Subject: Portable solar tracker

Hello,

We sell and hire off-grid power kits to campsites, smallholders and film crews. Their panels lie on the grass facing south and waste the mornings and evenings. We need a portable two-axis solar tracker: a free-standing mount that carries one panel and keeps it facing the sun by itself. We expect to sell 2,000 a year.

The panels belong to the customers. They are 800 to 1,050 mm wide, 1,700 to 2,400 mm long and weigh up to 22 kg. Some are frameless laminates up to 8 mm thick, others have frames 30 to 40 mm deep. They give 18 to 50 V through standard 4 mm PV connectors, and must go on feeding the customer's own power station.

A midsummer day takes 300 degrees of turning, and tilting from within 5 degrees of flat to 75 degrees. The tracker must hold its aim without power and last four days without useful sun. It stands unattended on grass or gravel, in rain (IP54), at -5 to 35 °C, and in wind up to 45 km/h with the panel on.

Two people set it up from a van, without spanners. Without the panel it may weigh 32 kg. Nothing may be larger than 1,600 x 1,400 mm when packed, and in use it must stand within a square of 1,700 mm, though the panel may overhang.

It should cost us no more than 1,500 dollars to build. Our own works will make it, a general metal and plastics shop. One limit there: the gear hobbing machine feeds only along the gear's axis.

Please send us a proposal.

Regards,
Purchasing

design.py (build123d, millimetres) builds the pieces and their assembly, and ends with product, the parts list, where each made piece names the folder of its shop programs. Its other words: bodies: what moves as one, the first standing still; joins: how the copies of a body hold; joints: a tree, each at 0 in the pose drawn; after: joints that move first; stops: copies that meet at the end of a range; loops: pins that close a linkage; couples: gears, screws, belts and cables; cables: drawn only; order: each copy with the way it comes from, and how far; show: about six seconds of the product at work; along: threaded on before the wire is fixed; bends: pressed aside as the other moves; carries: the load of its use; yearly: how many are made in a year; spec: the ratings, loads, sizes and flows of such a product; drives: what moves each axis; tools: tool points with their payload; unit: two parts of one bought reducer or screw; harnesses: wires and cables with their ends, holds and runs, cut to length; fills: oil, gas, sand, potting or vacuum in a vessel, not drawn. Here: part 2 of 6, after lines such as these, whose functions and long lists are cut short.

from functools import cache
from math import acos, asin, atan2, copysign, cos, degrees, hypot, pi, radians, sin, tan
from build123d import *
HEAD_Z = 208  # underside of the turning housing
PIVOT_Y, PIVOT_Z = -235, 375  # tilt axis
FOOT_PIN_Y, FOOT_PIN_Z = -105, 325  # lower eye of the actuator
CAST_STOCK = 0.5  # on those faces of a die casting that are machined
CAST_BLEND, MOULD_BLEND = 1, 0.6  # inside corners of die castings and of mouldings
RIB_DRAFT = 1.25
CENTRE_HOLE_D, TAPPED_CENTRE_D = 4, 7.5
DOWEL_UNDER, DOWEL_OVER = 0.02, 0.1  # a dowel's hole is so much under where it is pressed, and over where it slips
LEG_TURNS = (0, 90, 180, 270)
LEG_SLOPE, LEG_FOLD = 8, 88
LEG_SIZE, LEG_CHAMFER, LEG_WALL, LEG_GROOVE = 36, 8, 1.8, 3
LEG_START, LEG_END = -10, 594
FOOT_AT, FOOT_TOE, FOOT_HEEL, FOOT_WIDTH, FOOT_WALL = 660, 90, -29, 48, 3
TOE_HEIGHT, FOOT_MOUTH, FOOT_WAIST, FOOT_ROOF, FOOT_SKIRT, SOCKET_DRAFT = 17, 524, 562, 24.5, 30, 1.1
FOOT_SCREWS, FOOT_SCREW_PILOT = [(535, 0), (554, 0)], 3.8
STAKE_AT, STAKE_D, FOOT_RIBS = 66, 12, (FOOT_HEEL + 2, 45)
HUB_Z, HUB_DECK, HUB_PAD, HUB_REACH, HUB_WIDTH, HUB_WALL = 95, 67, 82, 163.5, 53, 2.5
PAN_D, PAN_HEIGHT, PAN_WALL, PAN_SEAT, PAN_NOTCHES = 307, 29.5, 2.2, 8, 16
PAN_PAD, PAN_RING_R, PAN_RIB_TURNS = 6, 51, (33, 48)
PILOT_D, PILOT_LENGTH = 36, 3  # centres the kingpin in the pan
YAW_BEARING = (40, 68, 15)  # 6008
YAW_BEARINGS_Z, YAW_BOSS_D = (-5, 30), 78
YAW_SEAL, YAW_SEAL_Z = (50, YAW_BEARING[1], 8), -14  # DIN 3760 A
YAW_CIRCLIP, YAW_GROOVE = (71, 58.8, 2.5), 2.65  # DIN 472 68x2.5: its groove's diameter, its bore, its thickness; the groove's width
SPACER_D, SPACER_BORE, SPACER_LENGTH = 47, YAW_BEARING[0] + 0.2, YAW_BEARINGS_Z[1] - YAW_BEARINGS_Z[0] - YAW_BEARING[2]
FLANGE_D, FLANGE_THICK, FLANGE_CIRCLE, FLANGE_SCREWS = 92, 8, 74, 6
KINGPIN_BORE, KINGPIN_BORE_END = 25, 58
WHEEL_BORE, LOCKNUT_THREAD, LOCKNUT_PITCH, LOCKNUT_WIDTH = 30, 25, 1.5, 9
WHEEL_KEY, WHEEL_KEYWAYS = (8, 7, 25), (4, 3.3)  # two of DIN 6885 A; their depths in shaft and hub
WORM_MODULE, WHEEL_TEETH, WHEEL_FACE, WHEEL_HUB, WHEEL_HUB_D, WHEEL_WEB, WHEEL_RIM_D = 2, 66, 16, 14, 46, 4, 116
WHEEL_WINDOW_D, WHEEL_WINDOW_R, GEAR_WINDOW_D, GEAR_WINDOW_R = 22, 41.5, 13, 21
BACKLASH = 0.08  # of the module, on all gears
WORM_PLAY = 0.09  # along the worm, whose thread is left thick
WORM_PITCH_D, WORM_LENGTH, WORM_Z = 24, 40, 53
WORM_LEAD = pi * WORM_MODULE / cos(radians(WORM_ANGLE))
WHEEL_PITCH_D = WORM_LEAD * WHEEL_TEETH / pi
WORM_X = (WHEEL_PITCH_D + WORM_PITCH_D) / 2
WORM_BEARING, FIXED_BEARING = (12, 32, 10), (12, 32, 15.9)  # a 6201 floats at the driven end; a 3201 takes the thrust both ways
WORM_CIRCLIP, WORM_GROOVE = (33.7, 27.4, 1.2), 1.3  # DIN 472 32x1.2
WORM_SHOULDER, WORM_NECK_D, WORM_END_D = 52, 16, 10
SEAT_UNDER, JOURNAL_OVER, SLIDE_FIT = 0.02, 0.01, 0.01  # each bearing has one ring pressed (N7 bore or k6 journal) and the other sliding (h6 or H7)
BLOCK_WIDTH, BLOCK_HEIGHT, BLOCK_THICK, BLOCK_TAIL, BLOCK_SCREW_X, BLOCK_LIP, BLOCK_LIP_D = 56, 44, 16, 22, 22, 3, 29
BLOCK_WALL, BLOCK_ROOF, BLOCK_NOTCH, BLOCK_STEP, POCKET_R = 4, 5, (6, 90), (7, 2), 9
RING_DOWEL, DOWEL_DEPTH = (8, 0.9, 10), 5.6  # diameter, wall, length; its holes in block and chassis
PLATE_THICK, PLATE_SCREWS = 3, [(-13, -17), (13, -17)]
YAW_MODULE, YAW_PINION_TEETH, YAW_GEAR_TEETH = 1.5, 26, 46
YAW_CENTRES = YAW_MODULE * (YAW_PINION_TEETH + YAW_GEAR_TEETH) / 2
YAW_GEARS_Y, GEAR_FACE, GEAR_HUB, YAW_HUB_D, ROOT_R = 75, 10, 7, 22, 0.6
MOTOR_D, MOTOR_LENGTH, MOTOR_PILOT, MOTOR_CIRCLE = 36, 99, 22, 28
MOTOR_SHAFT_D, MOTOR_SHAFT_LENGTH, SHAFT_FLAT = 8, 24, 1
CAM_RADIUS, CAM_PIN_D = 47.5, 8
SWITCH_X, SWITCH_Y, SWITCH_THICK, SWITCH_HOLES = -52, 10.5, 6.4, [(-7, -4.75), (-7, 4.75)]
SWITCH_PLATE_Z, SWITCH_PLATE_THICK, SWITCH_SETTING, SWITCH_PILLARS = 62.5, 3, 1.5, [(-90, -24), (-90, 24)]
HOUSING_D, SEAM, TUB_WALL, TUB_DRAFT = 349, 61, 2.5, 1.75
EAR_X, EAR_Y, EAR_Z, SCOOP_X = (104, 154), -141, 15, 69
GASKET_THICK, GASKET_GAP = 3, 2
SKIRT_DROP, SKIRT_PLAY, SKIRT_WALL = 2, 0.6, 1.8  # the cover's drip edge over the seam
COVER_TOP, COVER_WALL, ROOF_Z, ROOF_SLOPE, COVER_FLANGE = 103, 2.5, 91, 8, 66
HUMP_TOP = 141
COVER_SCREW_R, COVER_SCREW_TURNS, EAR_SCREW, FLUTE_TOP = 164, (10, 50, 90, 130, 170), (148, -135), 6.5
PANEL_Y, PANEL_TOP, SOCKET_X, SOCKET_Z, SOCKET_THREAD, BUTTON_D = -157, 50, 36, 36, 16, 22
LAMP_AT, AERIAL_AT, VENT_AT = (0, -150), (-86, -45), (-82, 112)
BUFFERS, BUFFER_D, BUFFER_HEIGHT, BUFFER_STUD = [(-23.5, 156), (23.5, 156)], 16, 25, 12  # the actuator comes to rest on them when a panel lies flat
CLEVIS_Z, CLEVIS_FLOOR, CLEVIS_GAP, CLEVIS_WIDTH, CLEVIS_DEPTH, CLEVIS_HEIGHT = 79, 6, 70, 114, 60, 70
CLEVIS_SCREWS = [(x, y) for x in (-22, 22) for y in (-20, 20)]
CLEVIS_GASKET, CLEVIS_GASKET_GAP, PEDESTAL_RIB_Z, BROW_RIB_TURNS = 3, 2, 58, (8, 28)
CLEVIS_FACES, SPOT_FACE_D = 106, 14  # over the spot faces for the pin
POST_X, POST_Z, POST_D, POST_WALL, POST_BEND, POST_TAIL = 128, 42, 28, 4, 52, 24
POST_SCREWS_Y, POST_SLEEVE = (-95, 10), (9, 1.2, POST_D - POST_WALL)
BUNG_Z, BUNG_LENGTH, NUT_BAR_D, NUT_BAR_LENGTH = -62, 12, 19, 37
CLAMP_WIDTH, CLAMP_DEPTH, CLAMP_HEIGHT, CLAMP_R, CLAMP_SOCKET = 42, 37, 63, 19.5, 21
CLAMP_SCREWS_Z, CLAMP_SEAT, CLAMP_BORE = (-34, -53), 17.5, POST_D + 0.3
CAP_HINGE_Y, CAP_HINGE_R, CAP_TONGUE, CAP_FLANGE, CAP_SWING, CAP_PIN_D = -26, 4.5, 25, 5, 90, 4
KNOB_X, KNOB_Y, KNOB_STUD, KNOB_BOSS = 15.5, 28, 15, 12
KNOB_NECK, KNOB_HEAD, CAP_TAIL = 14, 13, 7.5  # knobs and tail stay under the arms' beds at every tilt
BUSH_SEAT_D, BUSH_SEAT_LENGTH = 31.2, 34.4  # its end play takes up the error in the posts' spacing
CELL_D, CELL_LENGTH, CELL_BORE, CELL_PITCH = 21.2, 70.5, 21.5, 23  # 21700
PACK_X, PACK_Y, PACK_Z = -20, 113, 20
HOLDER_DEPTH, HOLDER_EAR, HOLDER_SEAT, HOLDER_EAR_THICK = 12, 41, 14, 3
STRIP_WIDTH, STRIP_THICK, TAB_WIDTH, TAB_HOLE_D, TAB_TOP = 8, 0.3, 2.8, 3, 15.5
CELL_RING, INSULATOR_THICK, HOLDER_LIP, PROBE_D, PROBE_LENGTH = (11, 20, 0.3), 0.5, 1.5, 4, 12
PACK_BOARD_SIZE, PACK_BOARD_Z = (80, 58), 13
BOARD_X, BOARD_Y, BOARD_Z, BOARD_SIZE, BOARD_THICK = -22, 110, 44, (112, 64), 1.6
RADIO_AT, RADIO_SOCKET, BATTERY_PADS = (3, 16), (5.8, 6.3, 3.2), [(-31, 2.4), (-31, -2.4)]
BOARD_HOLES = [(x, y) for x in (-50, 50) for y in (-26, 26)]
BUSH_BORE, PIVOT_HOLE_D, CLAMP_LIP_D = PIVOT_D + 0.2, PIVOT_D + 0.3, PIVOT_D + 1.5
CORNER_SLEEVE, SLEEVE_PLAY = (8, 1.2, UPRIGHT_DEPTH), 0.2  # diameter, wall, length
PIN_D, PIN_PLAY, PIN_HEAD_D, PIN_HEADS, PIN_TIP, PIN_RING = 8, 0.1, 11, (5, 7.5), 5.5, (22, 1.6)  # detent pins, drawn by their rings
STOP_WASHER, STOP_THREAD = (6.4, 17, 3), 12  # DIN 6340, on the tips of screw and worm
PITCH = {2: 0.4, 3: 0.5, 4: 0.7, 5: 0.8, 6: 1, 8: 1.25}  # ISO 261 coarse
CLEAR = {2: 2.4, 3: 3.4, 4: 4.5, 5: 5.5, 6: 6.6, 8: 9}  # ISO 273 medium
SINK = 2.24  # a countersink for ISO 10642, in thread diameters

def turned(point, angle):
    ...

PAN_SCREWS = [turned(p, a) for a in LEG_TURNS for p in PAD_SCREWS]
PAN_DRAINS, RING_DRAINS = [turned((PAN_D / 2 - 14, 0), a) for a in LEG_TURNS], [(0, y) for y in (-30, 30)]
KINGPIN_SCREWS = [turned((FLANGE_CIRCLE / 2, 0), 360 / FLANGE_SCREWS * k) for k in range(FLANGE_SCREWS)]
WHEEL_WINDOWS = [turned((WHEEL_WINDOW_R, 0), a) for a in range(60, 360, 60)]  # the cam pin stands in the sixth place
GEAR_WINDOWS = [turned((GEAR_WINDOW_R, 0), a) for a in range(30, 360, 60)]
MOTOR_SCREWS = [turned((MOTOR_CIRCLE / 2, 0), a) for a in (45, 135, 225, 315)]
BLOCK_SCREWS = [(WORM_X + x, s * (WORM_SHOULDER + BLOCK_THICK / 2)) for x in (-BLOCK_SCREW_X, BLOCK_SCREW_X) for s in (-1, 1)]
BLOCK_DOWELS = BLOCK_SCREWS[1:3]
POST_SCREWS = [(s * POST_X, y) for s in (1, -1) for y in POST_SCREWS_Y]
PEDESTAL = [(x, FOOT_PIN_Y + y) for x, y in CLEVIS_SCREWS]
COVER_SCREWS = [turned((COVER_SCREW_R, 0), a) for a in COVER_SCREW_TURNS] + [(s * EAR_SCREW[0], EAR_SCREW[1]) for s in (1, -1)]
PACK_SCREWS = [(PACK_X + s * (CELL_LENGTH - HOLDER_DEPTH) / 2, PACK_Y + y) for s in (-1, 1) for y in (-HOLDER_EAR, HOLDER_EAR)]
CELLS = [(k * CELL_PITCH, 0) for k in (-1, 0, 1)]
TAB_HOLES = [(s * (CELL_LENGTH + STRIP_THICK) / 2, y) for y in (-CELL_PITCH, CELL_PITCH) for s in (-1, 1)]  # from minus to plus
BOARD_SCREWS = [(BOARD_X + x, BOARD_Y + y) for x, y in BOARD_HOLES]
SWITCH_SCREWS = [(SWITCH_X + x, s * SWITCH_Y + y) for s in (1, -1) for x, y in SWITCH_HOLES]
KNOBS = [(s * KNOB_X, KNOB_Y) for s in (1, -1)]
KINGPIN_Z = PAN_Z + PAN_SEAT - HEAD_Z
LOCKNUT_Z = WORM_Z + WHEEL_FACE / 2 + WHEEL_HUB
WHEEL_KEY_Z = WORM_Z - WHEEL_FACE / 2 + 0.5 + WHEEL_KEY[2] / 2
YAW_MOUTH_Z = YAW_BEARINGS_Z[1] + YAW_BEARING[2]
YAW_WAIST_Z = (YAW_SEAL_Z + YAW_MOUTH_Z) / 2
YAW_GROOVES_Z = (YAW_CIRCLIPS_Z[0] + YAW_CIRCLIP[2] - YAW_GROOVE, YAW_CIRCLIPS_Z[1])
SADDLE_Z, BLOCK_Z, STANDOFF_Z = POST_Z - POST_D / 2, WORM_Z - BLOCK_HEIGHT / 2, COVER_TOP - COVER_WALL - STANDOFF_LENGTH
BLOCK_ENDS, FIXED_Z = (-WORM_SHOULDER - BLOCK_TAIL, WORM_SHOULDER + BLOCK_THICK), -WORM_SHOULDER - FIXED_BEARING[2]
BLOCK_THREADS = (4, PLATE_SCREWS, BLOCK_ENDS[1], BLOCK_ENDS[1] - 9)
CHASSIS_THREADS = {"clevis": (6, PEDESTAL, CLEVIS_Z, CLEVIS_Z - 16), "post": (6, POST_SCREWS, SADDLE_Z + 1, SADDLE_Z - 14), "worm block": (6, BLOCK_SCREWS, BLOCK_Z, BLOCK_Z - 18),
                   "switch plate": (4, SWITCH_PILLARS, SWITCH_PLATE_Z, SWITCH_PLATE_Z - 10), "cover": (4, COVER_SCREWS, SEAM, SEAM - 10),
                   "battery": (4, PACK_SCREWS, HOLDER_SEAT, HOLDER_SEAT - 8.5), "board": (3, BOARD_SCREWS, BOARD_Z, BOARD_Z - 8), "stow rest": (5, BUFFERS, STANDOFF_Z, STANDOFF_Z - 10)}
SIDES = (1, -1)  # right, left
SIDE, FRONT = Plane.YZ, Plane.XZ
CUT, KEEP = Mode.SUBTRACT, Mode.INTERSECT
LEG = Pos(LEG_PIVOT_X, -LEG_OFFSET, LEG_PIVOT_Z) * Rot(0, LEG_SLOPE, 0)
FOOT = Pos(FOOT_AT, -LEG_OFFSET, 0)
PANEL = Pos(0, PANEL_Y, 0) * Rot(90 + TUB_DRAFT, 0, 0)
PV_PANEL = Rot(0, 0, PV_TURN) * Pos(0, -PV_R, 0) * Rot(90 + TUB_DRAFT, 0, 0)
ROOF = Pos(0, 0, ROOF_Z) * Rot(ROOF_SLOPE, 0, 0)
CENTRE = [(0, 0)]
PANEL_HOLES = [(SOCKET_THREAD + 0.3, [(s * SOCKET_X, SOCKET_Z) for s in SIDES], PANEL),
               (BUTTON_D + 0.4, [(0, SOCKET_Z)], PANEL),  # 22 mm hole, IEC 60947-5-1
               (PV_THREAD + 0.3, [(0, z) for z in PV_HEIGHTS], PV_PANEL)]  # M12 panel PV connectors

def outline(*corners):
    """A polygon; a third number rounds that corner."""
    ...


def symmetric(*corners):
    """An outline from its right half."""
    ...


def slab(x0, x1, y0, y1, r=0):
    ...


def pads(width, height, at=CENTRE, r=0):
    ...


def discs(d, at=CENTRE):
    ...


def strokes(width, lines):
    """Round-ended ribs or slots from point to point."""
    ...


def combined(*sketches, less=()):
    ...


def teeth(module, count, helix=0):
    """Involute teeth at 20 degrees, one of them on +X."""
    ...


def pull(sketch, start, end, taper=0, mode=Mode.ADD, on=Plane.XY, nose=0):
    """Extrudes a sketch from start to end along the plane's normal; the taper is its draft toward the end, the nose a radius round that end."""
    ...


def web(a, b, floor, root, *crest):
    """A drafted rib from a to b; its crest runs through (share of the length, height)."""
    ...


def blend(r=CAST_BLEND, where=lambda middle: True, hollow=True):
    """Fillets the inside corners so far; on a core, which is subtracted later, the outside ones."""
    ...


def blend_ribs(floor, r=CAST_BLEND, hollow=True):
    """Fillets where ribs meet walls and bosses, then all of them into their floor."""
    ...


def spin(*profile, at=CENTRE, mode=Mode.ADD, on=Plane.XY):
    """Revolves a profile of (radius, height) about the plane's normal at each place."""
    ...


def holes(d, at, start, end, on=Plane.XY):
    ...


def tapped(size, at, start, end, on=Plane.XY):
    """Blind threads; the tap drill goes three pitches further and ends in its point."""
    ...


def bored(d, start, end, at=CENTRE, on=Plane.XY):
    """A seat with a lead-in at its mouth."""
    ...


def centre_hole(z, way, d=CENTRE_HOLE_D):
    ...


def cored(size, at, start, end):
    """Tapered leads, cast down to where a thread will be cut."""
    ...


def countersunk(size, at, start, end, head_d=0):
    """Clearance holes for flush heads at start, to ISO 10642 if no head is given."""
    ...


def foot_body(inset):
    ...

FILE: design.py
def foot_socket():
    """The ribbed room for the leg's end. It leans by its draft, so that the leg lies flat; the ribs have half of that draft."""
    half, depth = LEG_SIZE / 2, LEG_END - FOOT_MOUTH + 1
    lean = depth * tan(radians(SOCKET_DRAFT))
    ribs = combined(pads(6, 1.2, [(s * (half + lean / 2 + 3.05), z + lean) for s in SIDES for z in (-8, 8)]), pads(1.2, 6, [(s * 6, half + 1.5 * lean + 3.05) for s in SIDES]))
    end = Plane(FOOT.inverse() * LEG * Pos(LEG_END, 0, -half) * Rot(0, SOCKET_DRAFT, 0) * Pos(0, 0, half - lean) * SIDE.location)
    with BuildPart() as p:
        pull(symmetric((21.2, -half), (20.6, 13.5), (12, 22)), -depth, 0.7, SOCKET_DRAFT, on=end)
        pull(ribs, -depth, 0.7, -SOCKET_DRAFT / 2, CUT, end)
        blend(MOULD_BLEND, lambda middle: middle.X > FOOT_HEEL - 25, hollow=False)
    return p.part


def make_foot():
    """Hollow from below; a side core forms the ribbed socket for the leg. Ribs and holes stand square to the socket."""
    leg, square = FOOT.inverse() * LEG, Plane(Rot(0, LEG_SLOPE + SOCKET_DRAFT, 0))
    half = LEG_SIZE / 2
    with BuildPart() as room:
        add(foot_body(FOOT_WALL))
        pull(outline((500, -half - FOOT_WALL), (LEG_END + 2.8, -half - FOOT_WALL), (LEG_END + 5.5, 40), (500, 40)), -30, 30, mode=CUT, on=Plane(leg * FRONT.location))
        pull(pads(2.4, 60, [(x, 0) for x in FOOT_RIBS]), 36, -6, 0.7, CUT, square)
        pull(strokes(2.4, [((FOOT_RIBS[1] + 0.8, 0), (STAKE_AT, 0))]), 34, -6, 0.7, CUT, square)
        pull(discs(STAKE_D + 6.5, [(STAKE_AT, 0)]), TOE_HEIGHT + 12, 0, 1, CUT, square)
        pull(discs(14, FOOT_SCREWS), -half - 2, -FOOT_SKIRT, 10, CUT, Plane(leg))
    with BuildPart() as p:
        add(foot_body(0))
        add(room.part, mode=CUT)
        skirt = [(leg * Pos(x, 0, -FOOT_SKIRT)).position for x in (500, FOOT_WAIST)]
        pull(outline(*[(v.X, v.Z) for v in skirt], (FOOT_HEEL, 0), (-100, 0)), -30, 30, mode=CUT, on=FRONT)
        blend(MOULD_BLEND)
        add(foot_socket(), mode=CUT)
        pull(discs(5.8, FOOT_SCREWS), -FOOT_SKIRT - 1, 1 - half, 1.5, CUT, Plane(leg))
        pull(discs(STAKE_D + 0.6, [(STAKE_AT, 0)]), TOE_HEIGHT + 12, 0, 1, CUT, square)
    return p.part


def pan_casting():
    """The kingpin stands on six bosses in a deep ring, from which a pair of ribs runs to each of the hub's pads."""
    r, drop, pilot, seat, ring = PAN_D / 2, HUB_DECK - HUB_PAD, PILOT_D / 2 - CAST_STOCK, PAN_SEAT + CAST_STOCK, PAN_RING_R
    sink, hole = SINK * 8 / 2 - CAST_STOCK, CLEAR[8] / 2 - CAST_STOCK
    with BuildPart() as p:
        spin((0, drop - 3), (9.8, drop - 3), (9.9, drop, 0.6), (18, drop, 1), (20.5, 0, 1.5), (r - 0.9, 0, 2), (r, PAN_HEIGHT), (r - PAN_WALL + 0.4, PAN_HEIGHT), (r - PAN_WALL - 0.9, PAN_WALL),
             (ring + 4.6, PAN_WALL), (ring + 3.8, PAN_HEIGHT - 0.5), (ring + 0.8, PAN_HEIGHT - 0.5), (ring, PAN_PAD), (0, PAN_PAD))
        pull(combined(discs(PILOT_D + 6), discs(17, KINGPIN_SCREWS)), PAN_PAD, seat, 5)
        for a in LEG_TURNS:
            ribs = [[turned((x, 0), a + turn) for x in (ring + 2, 128)] for turn in PAN_RIB_TURNS]
            pull(outline(*ribs[0], *reversed(ribs[1])), PAN_WALL, PAN_PAD, 5)
            for start, end in ribs:
                web(start, [1.08 * v for v in end], PAN_WALL, 3.8, (0, PAN_HEIGHT - 2), (0.3, PAN_HEIGHT - 2), (1, 6))
        pull(discs(16, PAN_SCREWS[1::2]), PAN_WALL, PAN_PAD, 5)
        blend(0.8, lambda middle: middle.Z > 1)
        spin((0, seat), (pilot + 0.2, seat), (pilot - 0.1, 2), (15, drop + 3, 1.5), (6.8, drop + 3), (6.5, drop, 1), (0, drop), mode=CUT)
        spin((0, 0), (sink, 0), (hole, sink - hole), (hole - 0.2, seat), (0, seat), at=KINGPIN_SCREWS, mode=CUT)
        pull(discs(3, [turned((r + 0.2, 0), 360 / PAN_NOTCHES * k) for k in range(PAN_NOTCHES)]), 0, 20, 1, CUT)
        pull(discs(6, PAN_DRAINS + RING_DRAINS), PAN_PAD, 0, 6, CUT)  # drains
    return p.part


def make_pan():
    with BuildPart() as p:
        add(pan_casting())
        holes(FLANGE_D + 4, CENTRE, PAN_SEAT, PAN_SEAT + CAST_STOCK)
        bored(PILOT_D, PAN_SEAT, PAN_SEAT - PILOT_LENGTH - 0.5)
        holes(CLEAR[6], PAN_SCREWS, 0, PAN_PAD)
        countersunk(8, KINGPIN_SCREWS, 0, PAN_SEAT)
    return p.part


# ================================================================ yaw drive
def kingpin_stem():
    """Radius and height from the tip down: thread and its relief, wheel seat, two journals, and the seal's land with its lead-in."""
    lower, upper = (z - KINGPIN_Z for z in YAW_BEARINGS_Z)
    seat, width, land = (YAW_BEARING[0] - SLIDE_FIT) / 2, YAW_BEARING[2], YAW_SEAL[0] / 2
    nut, bore, thread = LOCKNUT_Z - KINGPIN_Z, WHEEL_BORE / 2 - 0.01, LOCKNUT_THREAD / 2
    tip = nut + LOCKNUT_WIDTH + 1.5
    return [(thread - 1.2, tip), (thread, tip - 1.2), (thread, nut - 0.5), (thread - 1.15, nut - 0.5), (thread - 1.15, nut - 3), (bore - 0.5, nut - 3), (bore, nut - 3.5), (bore, upper + width - 0.5),
            (seat - 0.5, upper + width - 0.5), (seat, upper + width - 1.5), (seat, upper - 1), (seat - 0.25, upper - 2), (seat - 0.25, lower + width + 2), (seat, lower + width + 1), (seat, lower),
            (land - 0.7, lower), (land, lower - 2), (land, FLANGE_THICK, 2), (FLANGE_D / 2, FLANGE_THICK)]


def kingpin_base():
    pilot = PILOT_D / 2 - 0.03
    return [(pilot - 0.5, -PILOT_LENGTH), (pilot, 0.5 - PILOT_LENGTH), (pilot, 0), (FLANGE_D / 2 - 0.5, 0), (FLANGE_D / 2, 0.5)]


def make_kingpin():
    stem, bore = kingpin_stem(), KINGPIN_BORE / 2
    with BuildPart() as p:
        spin((0, -PILOT_LENGTH), *kingpin_base(), *reversed(stem), (0, stem[0][1]))
        centre_hole(stem[0][1], -1)
        spin((0, -PILOT_LENGTH), (bore, -PILOT_LENGTH), (bore, KINGPIN_BORE_END), (0, KINGPIN_BORE_END + bore * tan(radians(20))), mode=CUT)
        holes(8, KINGPIN_SCREWS, 0, FLANGE_THICK)
        for s in SIDES:
            pull(key_outline(WHEEL_KEY, WHEEL_KEY_Z - KINGPIN_Z), s * (WHEEL_BORE / 2 - WHEEL_KEYWAYS[0]), s * WHEEL_BORE / 2, mode=CUT, on=SIDE)
    return p.part


def make_bearing_spacer():
    with BuildPart() as p:
        pull(combined(discs(SPACER_D), less=[discs(SPACER_BORE)]), 0, SPACER_LENGTH)
    return p.part


def wheel_hollows(face):
    """Cast between hub and rim, from both faces down to the web."""
    hub, rim, web = WHEEL_HUB_D / 2 + 2, WHEEL_RIM_D / 2, WHEEL_WEB / 2
    lean = (face - web) * tan(radians(10))
    for s in SIDES:
        spin((hub + 1 - lean, s * face), (hub + 1, s * web, 3), (rim - 1, s * web, 3), (rim - 1 + lean, s * face), mode=CUT)
        pull(discs(WHEEL_WINDOW_D, WHEEL_WINDOWS), s * web, 0, 10, CUT)


def wheel_rim():
    """Radius and height of the turned rim, whose throat wraps the worm."""
    outer, half, throat, slope = WHEEL_PITCH_D / 2 + 1.5 * WORM_MODULE, WHEEL_FACE / 2, WORM_PITCH_D / 2 - WORM_MODULE, radians(24)
    apex = WORM_X - throat / cos(slope)
    edge = (outer - apex) / tan(slope)
    return [(outer, -half), (outer, -edge), (apex, 0, throat), (outer, edge), (outer, half)]


def wheel_gap(z):
    """Section of one tooth gap at that height: what the worm's thread sweeps as the wheel rolls on it."""
    pitch, rise, tip = WHEEL_PITCH_D / 2, WORM_LEAD / 2 / pi, WORM_PITCH_D / 2 + 1.25 * WORM_MODULE
    root, top = WORM_X - (tip**2 - z**2) ** 0.5, pitch + 1.5 * WORM_MODULE

    def flank(x, side):
        r = hypot(WORM_X - x, z)
        y = rise * asin(z / r) + side * ((WORM_LEAD + WORM_PLAY) / 2 - worm_gap(r))
        touch = (pitch - x) * r / (rise * z / r + side * (WORM_X - x) * tan(radians(20)))  # where its normal runs through the pitch point
        return turned((x, touch), degrees((y - touch) / pitch))

    flanks = [[flank(root + (top - root) * k / 4, side) for k in range(5)] for side in SIDES]
    with BuildSketch(Plane.XY.offset(z)) as s:
        with BuildLine():
            Spline(*reversed(flanks[0]))
            ThreePointArc(flanks[0][0], turned((root, 0), degrees(rise * asin(z / tip) / pitch)), flanks[1][0])
            Spline(*flanks[1])
            Line(flanks[1][-1], flanks[0][-1])
        make_face()
    return s.sketch


def make_worm_wheel():
    """Throated, so that the worm bears along lines across the teeth. It is keyed to the kingpin, and the worm walks round it."""
    half = WHEEL_FACE / 2
    with BuildPart() as gap:
        loft([wheel_gap((half + 0.4) * k / 3).face() for k in range(-3, 4)])
    with BuildPart() as p:
        spin((0, -half), *wheel_rim(), (0, half))
        wheel_hollows(half)
        pull(discs(WHEEL_HUB_D), half, half + WHEEL_HUB)
        bored(WHEEL_BORE, -half, half + WHEEL_HUB)
        pull(pads(WHEEL_BORE + 2 * WHEEL_KEYWAYS[1], WHEEL_KEY[0]), -half, half + WHEEL_HUB, mode=CUT)
        holes(CAM_PIN_D - DOWEL_UNDER, [(CAM_RADIUS, 0)], -half, half)
        add([Rot(0, 0, 360 / WHEEL_TEETH * (k + 0.5)) * gap.part for k in range(WHEEL_TEETH)], mode=CUT)
    return p.part


def worm_gap(r):
    """Half the width of the worm's groove at that radius."""
    return WORM_LEAD / 4 + (WORM_PLAY - BACKLASH * WORM_MODULE) / 2 + (r - WORM_PITCH_D / 2) * tan(radians(20))


def worm_end(way):
    """Radius and height from the driven (1) or the plain (-1) end to the edge of the thread."""
    seat, end, neck, half = (WORM_BEARING[0] + JOURNAL_OVER) / 2, WORM_END_D / 2 - 0.01, WORM_NECK_D / 2, WORM_LENGTH / 2
    journal, last = WORM_SHOULDER + WORM_BEARING[2], YAW_GEARS_Y + GEAR_FACE + GEAR_HUB
    driven = [(end - 0.5, last), (end, last - 0.5), (end, YAW_GEARS_Y), (seat - 0.2, YAW_GEARS_Y), (seat - 0.2, journal + 2), (seat, journal + 1)]
    plain = [(seat - 0.5, -FIXED_Z - 0.4), (seat, -FIXED_Z - 0.9)]  # short of the bearing's face, which the washer clamps
    relief = [(seat, WORM_SHOULDER + 2), (seat - 0.2, WORM_SHOULDER + 1.25), (seat - 0.2, WORM_SHOULDER, ROOT_R)]  # DIN 509 E
    shaft = [*relief, (neck, WORM_SHOULDER), (neck, half + 2), (WORM_PITCH_D / 2 + WORM_MODULE, half)]
    return [(r, way * z, *root) for r, z, *root in (driven if way > 0 else plain) + shaft]


def make_worm():
    pitch, driven, plain = WORM_PITCH_D / 2, worm_end(1), worm_end(-1)
    over, root, last = pitch + WORM_MODULE + 0.5, pitch - 1.25 * WORM_MODULE, driven[0][1]
    with BuildPart() as groove:
        with BuildLine():
            Helix(WORM_LEAD, WORM_LEAD, pitch)
        sweep((FRONT * outline((root, -worm_gap(root)), (over, -worm_gap(over)), (over, worm_gap(over)), (root, worm_gap(root)))).face(), is_frenet=True)
    with BuildPart() as p:
        spin((0, plain[0][1]), *plain, *reversed(driven), (0, last))
        tapped(6, CENTRE, plain[0][1], plain[0][1] + STOP_THREAD)
        centre_hole(plain[0][1], 1, TAPPED_CENTRE_D)
        centre_hole(last, -1)
        for k in range(-4, 5):
            add(Pos(0, 0, (k - 0.5) * WORM_LEAD) * groove.part, mode=CUT)
        pull(slab(-6, 6, -8, SHAFT_FLAT - WORM_END_D / 2), YAW_GEARS_Y, last, mode=CUT)
    return p.part


def block_feet(places):
    """Places on the chassis, as x and z of the worm block."""
    return [(x - WORM_X, y) for x, y in places]


def make_worm_block():
    """Both seats lie in one bore. The pocket is open to the foot (+y) and to the wheel, and hoods the worm's grease; a notch in its roof lets the cam pin by."""
    x, y, seat = BLOCK_WIDTH / 2, BLOCK_HEIGHT / 2, WORM_BEARING[1] + SLIDE_FIT
    with BuildPart() as p:
        pull(pads(BLOCK_WIDTH, BLOCK_HEIGHT), *BLOCK_ENDS)
        pull(slab(-2 * x, x - BLOCK_WALL, BLOCK_LIP - WORM_SHOULDER, WORM_SHOULDER - 1, POCKET_R), -y, y - BLOCK_ROOF, mode=CUT, on=FRONT)
        pull(slab(-2 * x, BLOCK_NOTCH[0] - x, -BLOCK_NOTCH[1] / 2, BLOCK_NOTCH[1] / 2, POCKET_R), 0, y, mode=CUT, on=FRONT)
        pull(slab(-x, x, -y, BLOCK_STEP[1] - y), BLOCK_ENDS[0], BLOCK_ENDS[0] + BLOCK_STEP[0], mode=CUT)  # clears the cover
        holes(BLOCK_LIP_D, CENTRE, *BLOCK_ENDS)
        bored(seat, BLOCK_ENDS[0], -WORM_SHOULDER)
        bored(seat, BLOCK_ENDS[1], WORM_SHOULDER - 2)
        holes(WORM_CIRCLIP[0], CENTRE, FIXED_Z - WORM_CIRCLIP[2], FIXED_Z - WORM_CIRCLIP[2] + WORM_GROOVE)
        holes(CLEAR[6], block_feet(BLOCK_SCREWS), -y, y, FRONT)
        holes(RING_DOWEL[0] + SLIDE_FIT, block_feet(BLOCK_DOWELS), -y, DOWEL_DEPTH - y, FRONT)
        tapped(*BLOCK_THREADS)
    return p.part


def make_motor_plate():
    motor = [(x, y - YAW_CENTRES) for x, y in MOTOR_SCREWS]
    with BuildPart() as p:
        pull(symmetric((20, -YAW_CENTRES - 19, 16), (20, -9, 3)), 0, PLATE_THICK)
        holes(MOTOR_PILOT + 0.2, [(0, -YAW_CENTRES)], 0, PLATE_THICK)
        holes(3.2, motor, 0, PLATE_THICK)
        holes(CLEAR[4], PLATE_SCREWS, 0, PLATE_THICK)
    return p.part


def hub_root(module, count, hub):
    """Rounded against quench cracks, where the teeth leave room."""
    return (hub / 2, GEAR_FACE, ROOT_R) if module * (count - 2.5) > hub + 2 * ROOT_R else (hub / 2, GEAR_FACE)


def gear_blank(module, count, hub, top):
    """Adds a spur gear's teeth and hub."""
    disc = module * (count - 2.5) / 2 - 0.1
    pull(teeth(module, count), 0, GEAR_FACE)
    spin((0, 0), (disc, 0), (disc, GEAR_FACE), hub_root(module, count, hub), (hub / 2, top), (0, top))


def flatted_bore(d):
    return combined(discs(d), less=[slab(d / 2 - SHAFT_FLAT + 0.02, d, -d, d)])


def hubbed_gear(module, count, bore, hub, screw):
    """A spur gear that the shaft's flat drives; its set screw keeps it in place."""
    with BuildPart() as p:
        gear_blank(module, count, hub, GEAR_FACE + GEAR_HUB)
        pull(flatted_bore(bore), 0, GEAR_FACE + GEAR_HUB, mode=CUT)
        holes(screw, [(0, GEAR_FACE + GEAR_HUB / 2)], 0, hub / 2, SIDE)
    return p.part


def make_yaw_pinion():
    return hubbed_gear(YAW_MODULE, YAW_PINION_TEETH, MOTOR_SHAFT_D, YAW_HUB_D, 4)


def make_yaw_gear():
    with BuildPart() as p:
        add(hubbed_gear(YAW_MODULE, YAW_GEAR_TEETH, WORM_END_D, YAW_HUB_D, 4))
        holes(GEAR_WINDOW_D, GEAR_WINDOWS, 0, GEAR_FACE)
    return p.part


def make_switch_plate():
    """It slides on its slots to set where the cam pin trips the switches."""
    with BuildPart() as p:
        pull(slab(SWITCH_PILLARS[0][0] - SWITCH_X - 7, -1, -31, 31, 3), 0, SWITCH_PLATE_THICK)
        pull(strokes(CLEAR[4], [[(x - SWITCH_X + s * SWITCH_SETTING, y) for s in SIDES] for x, y in SWITCH_PILLARS]), 0, SWITCH_PLATE_THICK, mode=CUT)
        holes(2, [(x - SWITCH_X, y) for x, y in SWITCH_SCREWS], 0, SWITCH_PLATE_THICK)
    return p.part


# ================================================================ housing
def ear_plan(inset):
    return pads(EAR_X[1] - EAR_X[0] - 2 * inset, 90 - 2 * inset, [(s * sum(EAR_X) / 2, EAR_Y + 45) for s in SIDES], 6 - inset)


def scoops(inset):
    """A hollow between each post and the connector panel; with an inset, the swelling behind it, which runs down to the floor."""
    front, back = PANEL_Y - 5, EAR_Y - 1 + inset
    below = [(front, -1), (back + 1.2, -1)] if inset else [(front, 1), (back, 33, 6)]
    with BuildPart() as p:
        pull(outline(*below, (back, 47 + 0.7 * inset, 6 + inset), (front, 55 + 1.1 * inset)), SCOOP_X - 10, EAR_X[0] + 10, on=SIDE)
        pull(outline((SCOOP_X - 1.4 * inset - 0.5, front - 1), (EAR_X[0] - 1 + 2 * inset, front - 1), (EAR_X[0] - 2 + 2 * inset, back + 4), (SCOOP_X - 1.4 * inset + 1, back + 4)), -1, SEAM, 0.4 * inset, KEEP)
        mirror(about=Plane.YZ)
    return p.part


def scoop_cores():
    """Hollow the wedge under each scoop from below"""
    back, front = EAR_Y + 0.4, EAR_Y - 11
    with BuildPart() as p:
        pull(outline((SCOOP_X - 0.5, back), (SCOOP_X - 1, front), (SCOOP_X + 7, front), (SCOOP_X + 21.5, back - 4), (SCOOP_X + 21.5, back)), 0, 30, 2)
        pull(outline((front - 2, 0), (front - 2, 8.7), (back - 3.5, 25), (back, 25), (back, 0)), 0, EAR_X[0], mode=KEEP, on=SIDE)
        blend(0.8, lambda middle: middle.Z > 0.1, hollow=False)
        mirror(about=Plane.YZ)
    return p.part


def cover_flutes(width):
    """From each of the cover's rear screws out through the wall."""
    return strokes(width, [(turned((COVER_SCREW_R, 0), a), turned((HOUSING_D / 2 + 5, 0), a)) for a in COVER_SCREW_TURNS])


def post_holes():
    with BuildPart() as p:
        pull(discs(POST_D + 3.3, [(s * POST_X, POST_Z) for s in SIDES]), 1 - EAR_Y, -EAR_Y - 5, 3, on=FRONT)
    return p.part


@cache
def tub(inset):
    """The chassis's outside, or with its wall as inset, its room."""
    with BuildPart() as p:
        pull(ear_plan(inset), SEAM, EAR_Z + inset, TUB_DRAFT)
        pull(symmetric((EAR_X[1] + 0.5 - inset, EAR_Z + inset - 1, 22 - inset), (EAR_X[1] + 0.5 - inset, SEAM)), 0, 150, mode=KEEP, on=FRONT)
        r = HOUSING_D / 2 - inset
        spin((0, inset), (r - (SEAM - inset) * tan(radians(TUB_DRAFT)), inset, 4.5 - inset), (r, SEAM), (0, SEAM))
        pull(symmetric((78 + inset, -5), (76 + inset, 22), (60 + inset / 2, PANEL_TOP + inset, 8)), -inset, 30, mode=CUT, on=Plane(PANEL))
        add(scoops(inset), mode=CUT)
        if inset:
            pull(pads(20, 20, [(s * (EAR_SCREW[0] + 5.5), EAR_SCREW[1] - 5.5) for s in SIDES], 4.5), SEAM, EAR_Z, -1, CUT)  # bosses for the front screws
        pull(cover_flutes(7.5 + 2 * inset), -1, SEAM if inset else SEAM - FLUTE_TOP, 1.25, CUT, nose=0 if inset else 1.5)
        blend(where=lambda middle: middle.Z < SEAM - 0.01, hollow=not inset)
        foot = [(inset, inset, 1.5), (inset + 3, inset - 0.5)] if inset else [(0, -1)]
        pull(outline((-10, -1), (-10, SEAM - 6 + inset), (inset, SEAM - 6 + inset, 2), *foot), -40, 40, mode=CUT, on=Plane(PV_PANEL * Rot(-90, 0, 0) * SIDE.location))  # PV connectors' flat
    return p.part

def chassis_ribs():
    """The floor with the yaw boss and all ribs and pillars, blended into each other"""
    (px, front), (_, rear) = PEDESTAL[2:]
    floor, boss, tall, low = TUB_WALL, YAW_BOSS_D / 2, PEDESTAL_RIB_Z, YAW_MOUTH_Z - 2
    with BuildPart() as p:
        pull(discs(HOUSING_D + 30), 0, floor)
        pull(discs(YAW_BOSS_D), floor, YAW_MOUTH_Z, 1)
        pull(discs(16.5, PEDESTAL), floor, CLEVIS_Z, 1.5)
        pull(discs(12.5, POST_SCREWS), floor, SADDLE_Z + 4, 1.5)
        pull(discs(16, BLOCK_SCREWS), floor, BLOCK_Z + CAST_STOCK, 1.5)
        pull(discs(10.2, SWITCH_PILLARS), floor, SWITCH_PLATE_Z, 1)
        pull(discs(9, PACK_SCREWS), floor, HOLDER_SEAT, 2.5)
        pull(discs(8.5, BOARD_SCREWS), floor, BOARD_Z, 1)
        pull(discs(11, BUFFERS), floor, STANDOFF_Z, 1)
        pull(strokes(5.8, [((s * px, front), (s * px, rear)) for s in SIDES] + [((-px, rear), (px, rear))]), floor, tall, RIB_DRAFT)
        for s in SIDES:  # deepest where the actuator's thrust and the posts' pull bend the floor most
            web((s * px, rear), (s * px, -28), floor, 7, (0, tall), (0.2, tall), (0.33, low), (1, low))
            web((s * px, front), (s * px, PANEL_Y - 20), floor, 4, (0, 26), (0.5, 18), (1, 18))
            web((s * px, rear), (s * POST_X, POST_SCREWS_Y[0]), floor, 5.6, (0, tall - 2), (0.85, SADDLE_Z - 1), (1, SADDLE_Z - 1))
            web((s * (boss - 4), 3), (s * POST_X, POST_SCREWS_Y[1]), floor, 5, (0, low), (0.85, SADDLE_Z - 1), (1, SADDLE_Z - 1))
            web(turned((boss - 4, 0), 90 - 40 * s), turned((178, 0), 90 - 40 * s), floor, 3.6, (0, 36), (0.36, 14), (1, 10))
        pull(strokes(4.4, [BLOCK_SCREWS[:2], BLOCK_SCREWS[2:]]), floor, 27, 1.5)
        pull(strokes(3.2, [SWITCH_PILLARS]), floor, 23, 1.5)
        pull(strokes(3.4, [((s * POST_X, POST_SCREWS_Y[0]), (s * POST_X, 125)) for s in SIDES]), floor, 16, 2.5)
        blend_ribs(floor)
    return p.part


def chassis_casting():
    """The tub that turns on the kingpin."""
    seat, boss = YAW_BEARING[1] / 2, YAW_BOSS_D / 2
    with BuildPart() as bounds:
        add(tub(0))
        pull(discs(HOUSING_D - 40), SEAM, CLEVIS_Z)
    with BuildPart() as inside:
        add(chassis_ribs())
        add(bounds.part, mode=KEEP)
    with BuildPart() as p:
        add(tub(0))
        add(tub(TUB_WALL), mode=CUT)
        add(inside.part)
        blend(0.8, lambda middle: abs(middle.X) < SOCKET_X and middle.Y < PANEL_Y + 8)
        spin((0, YAW_SEAL_Z), (boss - 0.5, YAW_SEAL_Z, 1), (boss, 0, 2), (boss + 3, 0), (boss + 3, 1), (0, 1))
        spin((0, YAW_SEAL_Z), (seat - 0.3, YAW_SEAL_Z), (seat - 1, YAW_WAIST_Z), (seat - 0.3, YAW_MOUTH_Z), (0, YAW_MOUTH_Z), mode=CUT)
        holes(POST_D, [(s * POST_X, POST_Z) for s in SIDES], -POST_TAIL, -EAR_Y - 20, FRONT)
        add(post_holes(), mode=CUT)
        for name, d, taper in (("clevis", 11, 1.5), ("post", 9, 4), ("worm block", 9, 4)):
            size, places, start, end = CHASSIS_THREADS[name]
            cored(size, places, start, end)
            pull(discs(d, places), 0, end - 6.5, taper, CUT, nose=1.5)
        pull(discs(RING_DOWEL[0] - 2 * CAST_STOCK, BLOCK_SCREWS), BLOCK_Z + CAST_STOCK, BLOCK_Z + CAST_STOCK - DOWEL_DEPTH, 2.5, CUT, nose=0.8)
        cored(6, BLOCK_SCREWS, BLOCK_Z - DOWEL_DEPTH, CHASSIS_THREADS["worm block"][3])
        for name in ("cover", "battery"):
            cored(*CHASSIS_THREADS[name])
        # the other heavy places are cored from below too
        pull(discs(5.6, SWITCH_PILLARS + BUFFERS), 0, 20, 2, CUT, nose=1.5)
        pull(discs(6.4, COVER_SCREWS[-2:]), EAR_Z, SEAM - 15, 1.5, CUT, nose=1.5)
        pull(discs(4.8, BOARD_SCREWS), 0, 14, 2, CUT, nose=1.5)
        add(scoop_cores(), mode=CUT)
    return p.part


def make_chassis():
    with BuildPart() as p:
        add(chassis_casting())
        for mouth in (YAW_SEAL_Z, YAW_MOUTH_Z):  # one bore takes both 6008 bearings and the seal
            bored(YAW_BEARING[1] - SEAT_UNDER, mouth, YAW_WAIST_Z)
        for z in YAW_GROOVES_Z:
            holes(YAW_CIRCLIP[0], CENTRE, z, z + YAW_GROOVE)
        holes(18, BLOCK_SCREWS, BLOCK_Z, BLOCK_Z + CAST_STOCK)
        holes(RING_DOWEL[0] - DOWEL_UNDER, BLOCK_DOWELS, BLOCK_Z, BLOCK_Z - DOWEL_DEPTH)
        for threads in CHASSIS_THREADS.values():
            tapped(*threads)
        holes(4 - PITCH[4], COVER_SCREWS[-2:], SEAM - 17, SEAM)  # these lie outside the seal, and drain
        for d, places, wall in PANEL_HOLES:
            holes(d, places, -TUB_WALL - 1, 1, Plane(wall))
    return p.part


def make_housing_gasket():
    """Self-adhesive closed-cell EPDM inside the cover's skirt, drawn at its free thickness; the cover's feet stop the squeeze at a third."""
    room = combined(discs(HOUSING_D - 9), ear_plan(4.5), less=[discs(16, COVER_SCREWS)])
    with BuildPart() as p:
        pull(combined(discs(HOUSING_D - 1), ear_plan(0.5), less=[room.faces().sort_by(SortBy.AREA)[-1], discs(6.8, COVER_SCREWS)]), 0, GASKET_THICK)
    return p.part


def at_clevis(point):
    return abs(point.X) < CLEVIS_WIDTH / 2 + 10 and abs(point.Y - FOOT_PIN_Y) < CLEVIS_DEPTH / 2 + 10


def hood(inset):
    """The cover's outside, or with its wall as inset, its room."""
    rim, pad = SEAM, CLEVIS_Z - CLEVIS_GASKET_GAP - inset
    # the clevis's level seat is sunk into the sloping roof behind, and raised out of it in front
    sunk, raised = (pads(CLEVIS_WIDTH + 2 * more, CLEVIS_DEPTH + 2 * more, [(0, FOOT_PIN_Y)], 5 + more) for more in (4.8 + inset, 3 - inset))
    with BuildPart() as hump:  # over the yaw motor
        pull(outline((47 + inset, 70), (113 - inset, 70), (98.5 - inset, HUMP_TOP - inset, 7 - inset), (51 + inset, HUMP_TOP - inset, 5 - inset)), -110, 60, on=FRONT)
        pull(outline((-49 + inset, 70), (104 - inset, 70), (100 - inset, HUMP_TOP + 1 - inset, 6 - inset), (51, HUMP_TOP + 1 - inset), (-45 + inset, 129 - inset, 5 - inset)), 40, 120, mode=KEEP, on=SIDE)
    with BuildPart() as p:
        pull(discs(HOUSING_D - 2 * inset), rim, COVER_TOP - inset, 3)
        pull(pads(400, 400), -inset, 60, mode=CUT, on=Plane(ROOF))
        fillet([e for e in p.edges() if e.geom_type != GeomType.LINE and e.center().Z > rim + 1], 4.5 - inset)
        if inset:
            below = split(bisect_by=Plane.XY.offset(pad), keep=Keep.BOTTOM, mode=Mode.PRIVATE)
            pull(sunk, pad + 10, pad - 8, 10, CUT)
            blend(where=lambda middle: at_clevis(middle) and middle.Z > pad - 7, hollow=False)
            add(below)
            pull(raised, pad - 10, pad, 10, nose=1)
        else:
            pull(raised, pad - 10, pad + 8, 10)
            blend()
            pull(sunk, pad + 10, pad, 10, CUT, nose=1)
        add(hump.part)
        pull(cover_flutes(13 + 2 * inset), COVER_TOP + 1, rim if inset else COVER_FLANGE, 2, CUT)
    return p.part


def cover_props():
    """Four sleeves stand on the chassis's ribs and back the clevis gasket; ribs from them hold the front rim down on its own gasket"""
    (x, front), (_, rear) = PEDESTAL[2:]
    top = CLEVIS_Z - CLEVIS_GASKET_GAP - COVER_WALL / 2
    brow = [((s * x, front), turned((0, 7 - HOUSING_D / 2), s * a)) for s in SIDES for a in BROW_RIB_TURNS]
    with BuildPart() as bounds:
        add(hood(COVER_WALL / 2))
        pull(discs(HOUSING_D), PEDESTAL_RIB_Z, SEAM + GASKET_GAP)
    with BuildPart() as p:
        pull(discs(17.6, PEDESTAL), top, PEDESTAL_RIB_Z, 0.6)
        for line in [*brow, ((-x, front), (x, front))]:
            pull(strokes(1.8, [line]), top, PEDESTAL_RIB_Z + 1, 0.6)
        pull(strokes(1.8, [((s * x, front), (s * x, rear)) for s in SIDES]), top, PEDESTAL_RIB_Z + 8, 0.6)
        add(bounds.part, mode=KEEP)
    return p.part


def seam_plan(grow):
    with BuildSketch() as s:
        add([discs(HOUSING_D + 2 * grow), ear_plan(-grow)])
        fillet([v for v in s.vertices() if v.Y < -1 and abs(hypot(v.X, v.Y) - HOUSING_D / 2 - grow) < 0.01], 4 - grow)
    return s.sketch


def make_cover():
    rim = SEAM + GASKET_GAP
    with BuildPart() as p:
        add(hood(0))
        pull(seam_plan(SKIRT_PLAY + SKIRT_WALL), SEAM - SKIRT_DROP, COVER_FLANGE, 2, nose=0.4)
        pull(seam_plan(SKIRT_PLAY), SEAM - SKIRT_DROP, rim, 2, CUT)
        add(hood(COVER_WALL), mode=CUT)
        pull(discs(6.6, COVER_SCREWS), rim, SEAM, 3)
        blend(0.7, lambda middle: not at_clevis(middle) and middle.Z > COVER_FLANGE + 1)
        add(cover_props())
        holes(CLEAR[4], COVER_SCREWS, SEAM, COVER_FLANGE)
        pull(discs(14.4, PEDESTAL), PEDESTAL_RIB_Z, CLEVIS_Z, 1, CUT)
        holes(8.2, [LAMP_AT], -COVER_WALL - 1, 1, Plane(ROOF))
        holes(6.5, [AERIAL_AT], -COVER_WALL - 1, 1, Plane(ROOF))
        holes(12.3, [VENT_AT], COVER_TOP - COVER_WALL, COVER_TOP)
        holes(CLEAR[5], BUFFERS, COVER_TOP - COVER_WALL, COVER_TOP)
    return p.part


def make_clevis_gasket():
    with BuildPart() as p:
        pull(pads(CLEVIS_GAP + 2, CLEVIS_DEPTH, r=5), 0, CLEVIS_GASKET)
        holes(11.5, CLEVIS_SCREWS, 0, CLEVIS_GASKET)  # stretched over the pillars, so that no rain follows the screws in
    return p.part


def clevis_lug(inset):
    with BuildPart() as p:
        pull(symmetric((CLEVIS_DEPTH / 2 - 2 - inset, 0), (16 - inset, CLEVIS_HEIGHT - inset, 13 - inset)), 0, 70, on=SIDE)
        pull(outline((CLEVIS_GAP / 2 - 0.7 + inset, 0), (CLEVIS_WIDTH / 2 - 0.6 - inset, 0), (CLEVIS_WIDTH / 2 - 4 - inset, CLEVIS_HEIGHT + 1), (CLEVIS_GAP / 2 + 0.7 + inset, CLEVIS_HEIGHT + 1)), -40, 40, mode=KEEP, on=FRONT)
        mirror(about=Plane.YZ)
    return p.part


def clevis_casting():
    with BuildPart() as p:
        pull(pads(CLEVIS_WIDTH, CLEVIS_DEPTH, r=3), 0, 13, 2)
        pull(pads(CLEVIS_GAP - 4, CLEVIS_DEPTH - 7, r=4), 13, CLEVIS_FLOOR, 3, CUT)
        pull(slab(-8, 8, 20, 40), 13, CLEVIS_FLOOR, 3, CUT)  # rain runs out at the back
        add(clevis_lug(0))
        add(clevis_lug(4), mode=CUT)
        blend(0.8)
        pull(discs(CLEAR[6], CLEVIS_SCREWS), CLEVIS_FLOOR, 0, -4, CUT)
    return p.part


def make_clevis():
    pin = [(0, FOOT_PIN_Z - HEAD_Z - CLEVIS_Z)]
    with BuildPart() as p:
        add(clevis_casting())
        holes(PIN_D, pin, -60, 60, SIDE)
        for s in SIDES:
            holes(SPOT_FACE_D, pin, s * CLEVIS_FACES / 2, s * 60, SIDE)
    return p.part


def make_post():
    """One bend; the origin is where its two legs would meet."""
    tail, top = POST_TAIL - PIVOT_Y, PIVOT_Z - HEAD_Z - POST_Z
    with BuildPart() as p:
        with BuildLine(SIDE):
            FilletPolyline((0, top - CLAMP_SOCKET), (0, 0), (tail, 0), radius=POST_BEND)
        sweep((Pos(0, 0, top - CLAMP_SOCKET) * combined(discs(POST_D), less=[discs(POST_D - 2 * POST_WALL)])).face())
        screws = [(0, y - PIVOT_Y) for y in POST_SCREWS_Y]
        holes(CLEAR[6], screws, -POST_D, 0)
        holes(POST_SLEEVE[0] + SLEEVE_PLAY, screws, POST_WALL - POST_D / 2, POST_D)
        holes(CLEAR[6], [(0, top + z) for z in CLAMP_SCREWS_Z], 0, -POST_D, FRONT)
    return p.part


def sleeve(d, wall, length):
    with BuildPart() as p:
        pull(combined(discs(d), less=[discs(d - 2 * wall)]), 0, length)
    return p.part


def make_post_sleeve():
    """Leads the screw's force past the post's hollow onto its lower wall"""
    return sleeve(*POST_SLEEVE)


def make_nut_bar():
    """Stands on the bung in the post and takes the clamp block's screws"""
    with BuildPart() as p:
        pull(discs(NUT_BAR_D), 0, NUT_BAR_LENGTH)
        holes(6, [(0, z - BUNG_Z) for z in CLAMP_SCREWS_Z], -NUT_BAR_D, NUT_BAR_D, FRONT)
    return p.part


def bush_seat():
    """Cuts the groove in which the pivot bush turns, between two lips."""
    seat, lip, end = BUSH_SEAT_D / 2, CLAMP_LIP_D / 2, BUSH_SEAT_LENGTH / 2
    spin((0, -CLAMP_WIDTH), (lip, -CLAMP_WIDTH), (lip, -end - 0.3), (seat, -end, 0.8), (seat, end, 0.8), (lip, end + 0.3), (lip, CLAMP_WIDTH), (0, CLAMP_WIDTH), mode=CUT, on=SIDE)


def clamp_gap():
    """Room for the cap's tongue."""
    with BuildPart() as p:
        pull(slab(-CAP_TONGUE / 2 - 0.2, CAP_TONGUE / 2 + 0.2, -40, CAP_HINGE_Y + CAP_HINGE_R + 1), -CAP_HINGE_R - 1, 10, -2)
        blend(0.8, lambda middle: middle.Y > CAP_HINGE_Y, hollow=False)
    return p.part


def clamp_block_casting():
    half, nose, wall = CLAMP_WIDTH / 2, CAP_HINGE_Y - CAP_HINGE_R - 0.5, CLAMP_DEPTH / 2
    with BuildPart() as knuckles:
        pull(discs(2 * CAP_HINGE_R, [(CAP_HINGE_Y, 0)]), -half, half, on=SIDE)
        pull(pads(CLAMP_WIDTH - 0.6, 80), 0, 10, 2, KEEP)
    with BuildPart() as p:
        pull(outline((nose, 0), (nose + 0.3, -6, 3), (0.1 - wall, -14, 2), (0.25 - wall, -15.2), (wall - 0.15, -CAP_FLANGE - 1.6), (wall, -CAP_FLANGE, 1.5),
                     (KNOB_Y + 6.7, -CAP_FLANGE, 0.6), (KNOB_Y + 7, 0)), -half, half, on=SIDE)
        spin((0, -1), (6, -1), (6, -CAP_FLANGE), (5.1, -CAP_FLANGE, 0.8), (4.9, -KNOB_BOSS), (0, -KNOB_BOSS), at=KNOBS)
        pull(slab(-half, half, -40, KNOB_Y + 7, 4), 0, -18, 0.75, KEEP)
        pull(pads(CLAMP_WIDTH, CLAMP_DEPTH, r=4), 0, -CLAMP_HEIGHT, 0.75)
        add(knuckles.part)
        add(clamp_gap(), mode=CUT)
        pull(slab(-CAP_TONGUE / 2 - 0.2, CAP_TONGUE / 2 + 0.2, -40, CAP_HINGE_Y + 3), -CAP_HINGE_R - 1, -20, -2, CUT)  # the open cap's tail stops on this face
        bush_seat()
        pull(pads(14, 5, [(0, s * 12) for s in SIDES], 2), 0, 2.5 - CLAMP_SOCKET, 3, CUT, nose=0.8)  # cored under the bush and in the corners
        pull(discs(9.5, [(s * 12, y) for s in SIDES for y in (-9.5, 9.5)]), -CLAMP_HEIGHT, 3 - CLAMP_SOCKET, 1.5, CUT, nose=CAST_BLEND)
        pull(discs(CLAMP_BORE - 0.6), -CLAMP_HEIGHT, -CLAMP_SOCKET - CAST_STOCK, 1.5, CUT, nose=CAST_BLEND)
        cored(5, KNOBS, 0, 4 - KNOB_BOSS)
    return p.part


def make_clamp_block():
    half = CLAMP_WIDTH / 2
    with BuildPart() as p:
        add(clamp_block_casting())
        bored(CLAMP_BORE, -CLAMP_HEIGHT, -CLAMP_SOCKET)
        holes(5, KNOBS, -KNOB_BOSS, 0)
        holes(CAP_PIN_D, [(CAP_HINGE_Y, 0)], -half, half, SIDE)
        screws = [(0, z) for z in CLAMP_SCREWS_Z]
        holes(CLEAR[6], screws, 0, -CLAMP_DEPTH, FRONT)
        holes(12, screws, -CLAMP_SEAT, -CLAMP_DEPTH, FRONT)
    return p.part


def clamp_cap_casting():
    half = CLAMP_WIDTH / 2
    with BuildPart() as tongue:
        pull(combined(discs(2 * CAP_HINGE_R, [(CAP_HINGE_Y, 0)]), slab(CAP_HINGE_Y, -10, 0, CAP_HINGE_R - 0.5), slab(CAP_HINGE_Y - CAP_TAIL, CAP_HINGE_Y, -3, 3, 1)), -half, half, on=SIDE)
        pull(symmetric((CAP_TONGUE / 2 - 0.2, -6), (CAP_TONGUE / 2, 0), (CAP_TONGUE / 2 - 0.2, 6)), 0, 50, mode=KEEP, on=FRONT)
    with BuildPart() as p:
        pull(combined(discs(2 * CLAMP_R), slab(0, KNOB_Y + 7, 0, CAP_FLANGE)), -half, half, on=SIDE)
        pull(slab(-half, half, -40, KNOB_Y + 7, 4), 0, CLAMP_R + 1, 1.5, KEEP)
        add(tongue.part)
        blend(0.8)
        bush_seat()
    return p.part


def make_clamp_cap():
    with BuildPart() as p:
        add(clamp_cap_casting())
        holes(CLEAR[5], KNOBS, 0, CAP_FLANGE)
        holes(CAP_PIN_D + 0.2, [(CAP_HINGE_Y, 0)], -CAP_TONGUE, CAP_TONGUE, SIDE)
    return p.part


def strip_slots():
    half = STRIP_WIDTH / 2 + 0.6
    with BuildPart() as p:
        pull(combined(pads(2 * half, 30, [(s * CELL_PITCH, 15 - half) for s in SIDES]), slab(-half, CELL_PITCH, -half, half)), -2, 1, 1.5, nose=MOULD_BLEND)
    return p.part


def make_cell_holder():
    """One end of the pack: three bores for 21700 cells with a lip, slotted for the strips"""
    seat = HOLDER_SEAT - PACK_Z
    with BuildPart() as p:
        pull(combined(discs(CELL_BORE + 4.4, CELLS), pads(14, HOLDER_EAR_THICK, [(s * (HOLDER_EAR - 2.5), seat + HOLDER_EAR_THICK / 2) for s in SIDES])), HOLDER_DEPTH, -HOLDER_LIP, 0.75)
        blend(MOULD_BLEND)
        pull(discs(CELL_BORE + 0.1, CELLS), HOLDER_DEPTH, 0, 0.75, CUT, nose=MOULD_BLEND)
        holes(15, CELLS, -HOLDER_LIP, 0)
        add(strip_slots(), mode=CUT)
        r, end = CLEAR[4] / 2, (HOLDER_DEPTH + CLEAR[4]) / 2
        for s in SIDES:  # the screws' slots open away from the cells
            pull(Pos(s * HOLDER_EAR, 0) * symmetric((r + 0.15, -2), (r, end, r - 0.1)), 0, 10, mode=CUT, on=FRONT)
    return p.part


def tab_plan():
    """From a cell's end up through the pack board."""
    half = STRIP_WIDTH / 2
    return symmetric((half, -half, 1.5), (half, PACK_BOARD_Z - 2, 1), (TAB_WIDTH / 2, PACK_BOARD_Z - 0.5, 0.5), (TAB_WIDTH / 2, TAB_TOP, 0.8))


def make_cell_tab():
    with BuildPart() as p:
        pull(tab_plan(), 0, STRIP_THICK)
    return p.part


def make_cell_strip():
    """Joins two cells; its tab is their tap."""
    half, end = STRIP_WIDTH / 2, -CELL_PITCH - STRIP_WIDTH / 2
    with BuildPart() as p:
        pull(combined(tab_plan(), outline((0, -half), (0, half + 2), (-half, half + 2), (-half, half, 1), (end, half, 1.5), (end, -half, 1.5))), 0, STRIP_THICK)
    return p.part


def make_pack_insulator():
    """Self-adhesive film that shuts the strips into the holder's slots."""
    with BuildSketch() as plan:
        add(discs(CELL_BORE + 3.5, CELLS))
        fillet([v for v in plan.vertices() if abs(v.Y) > 1], 3)
    with BuildPart() as p:
        pull(plan.sketch, 0, INSULATOR_THICK)
    return p.part


def make_pack_board():
    """Lies on the holders and is soldered to the four tabs, so that no lead leaves the cells unprotected."""
    with BuildPart() as p:
        pull(pads(*PACK_BOARD_SIZE, r=3), 0, BOARD_THICK)
        holes(TAB_HOLE_D, TAB_HOLES, 0, BOARD_THICK)
        holes(1.6, BATTERY_PADS, 0, BOARD_THICK)
    return p.part


def make_main_board():
    with BuildPart() as p:
        pull(pads(*BOARD_SIZE, r=3), 0, BOARD_THICK)
        holes(3.2, BOARD_HOLES, 0, BOARD_THICK)
    return p.part
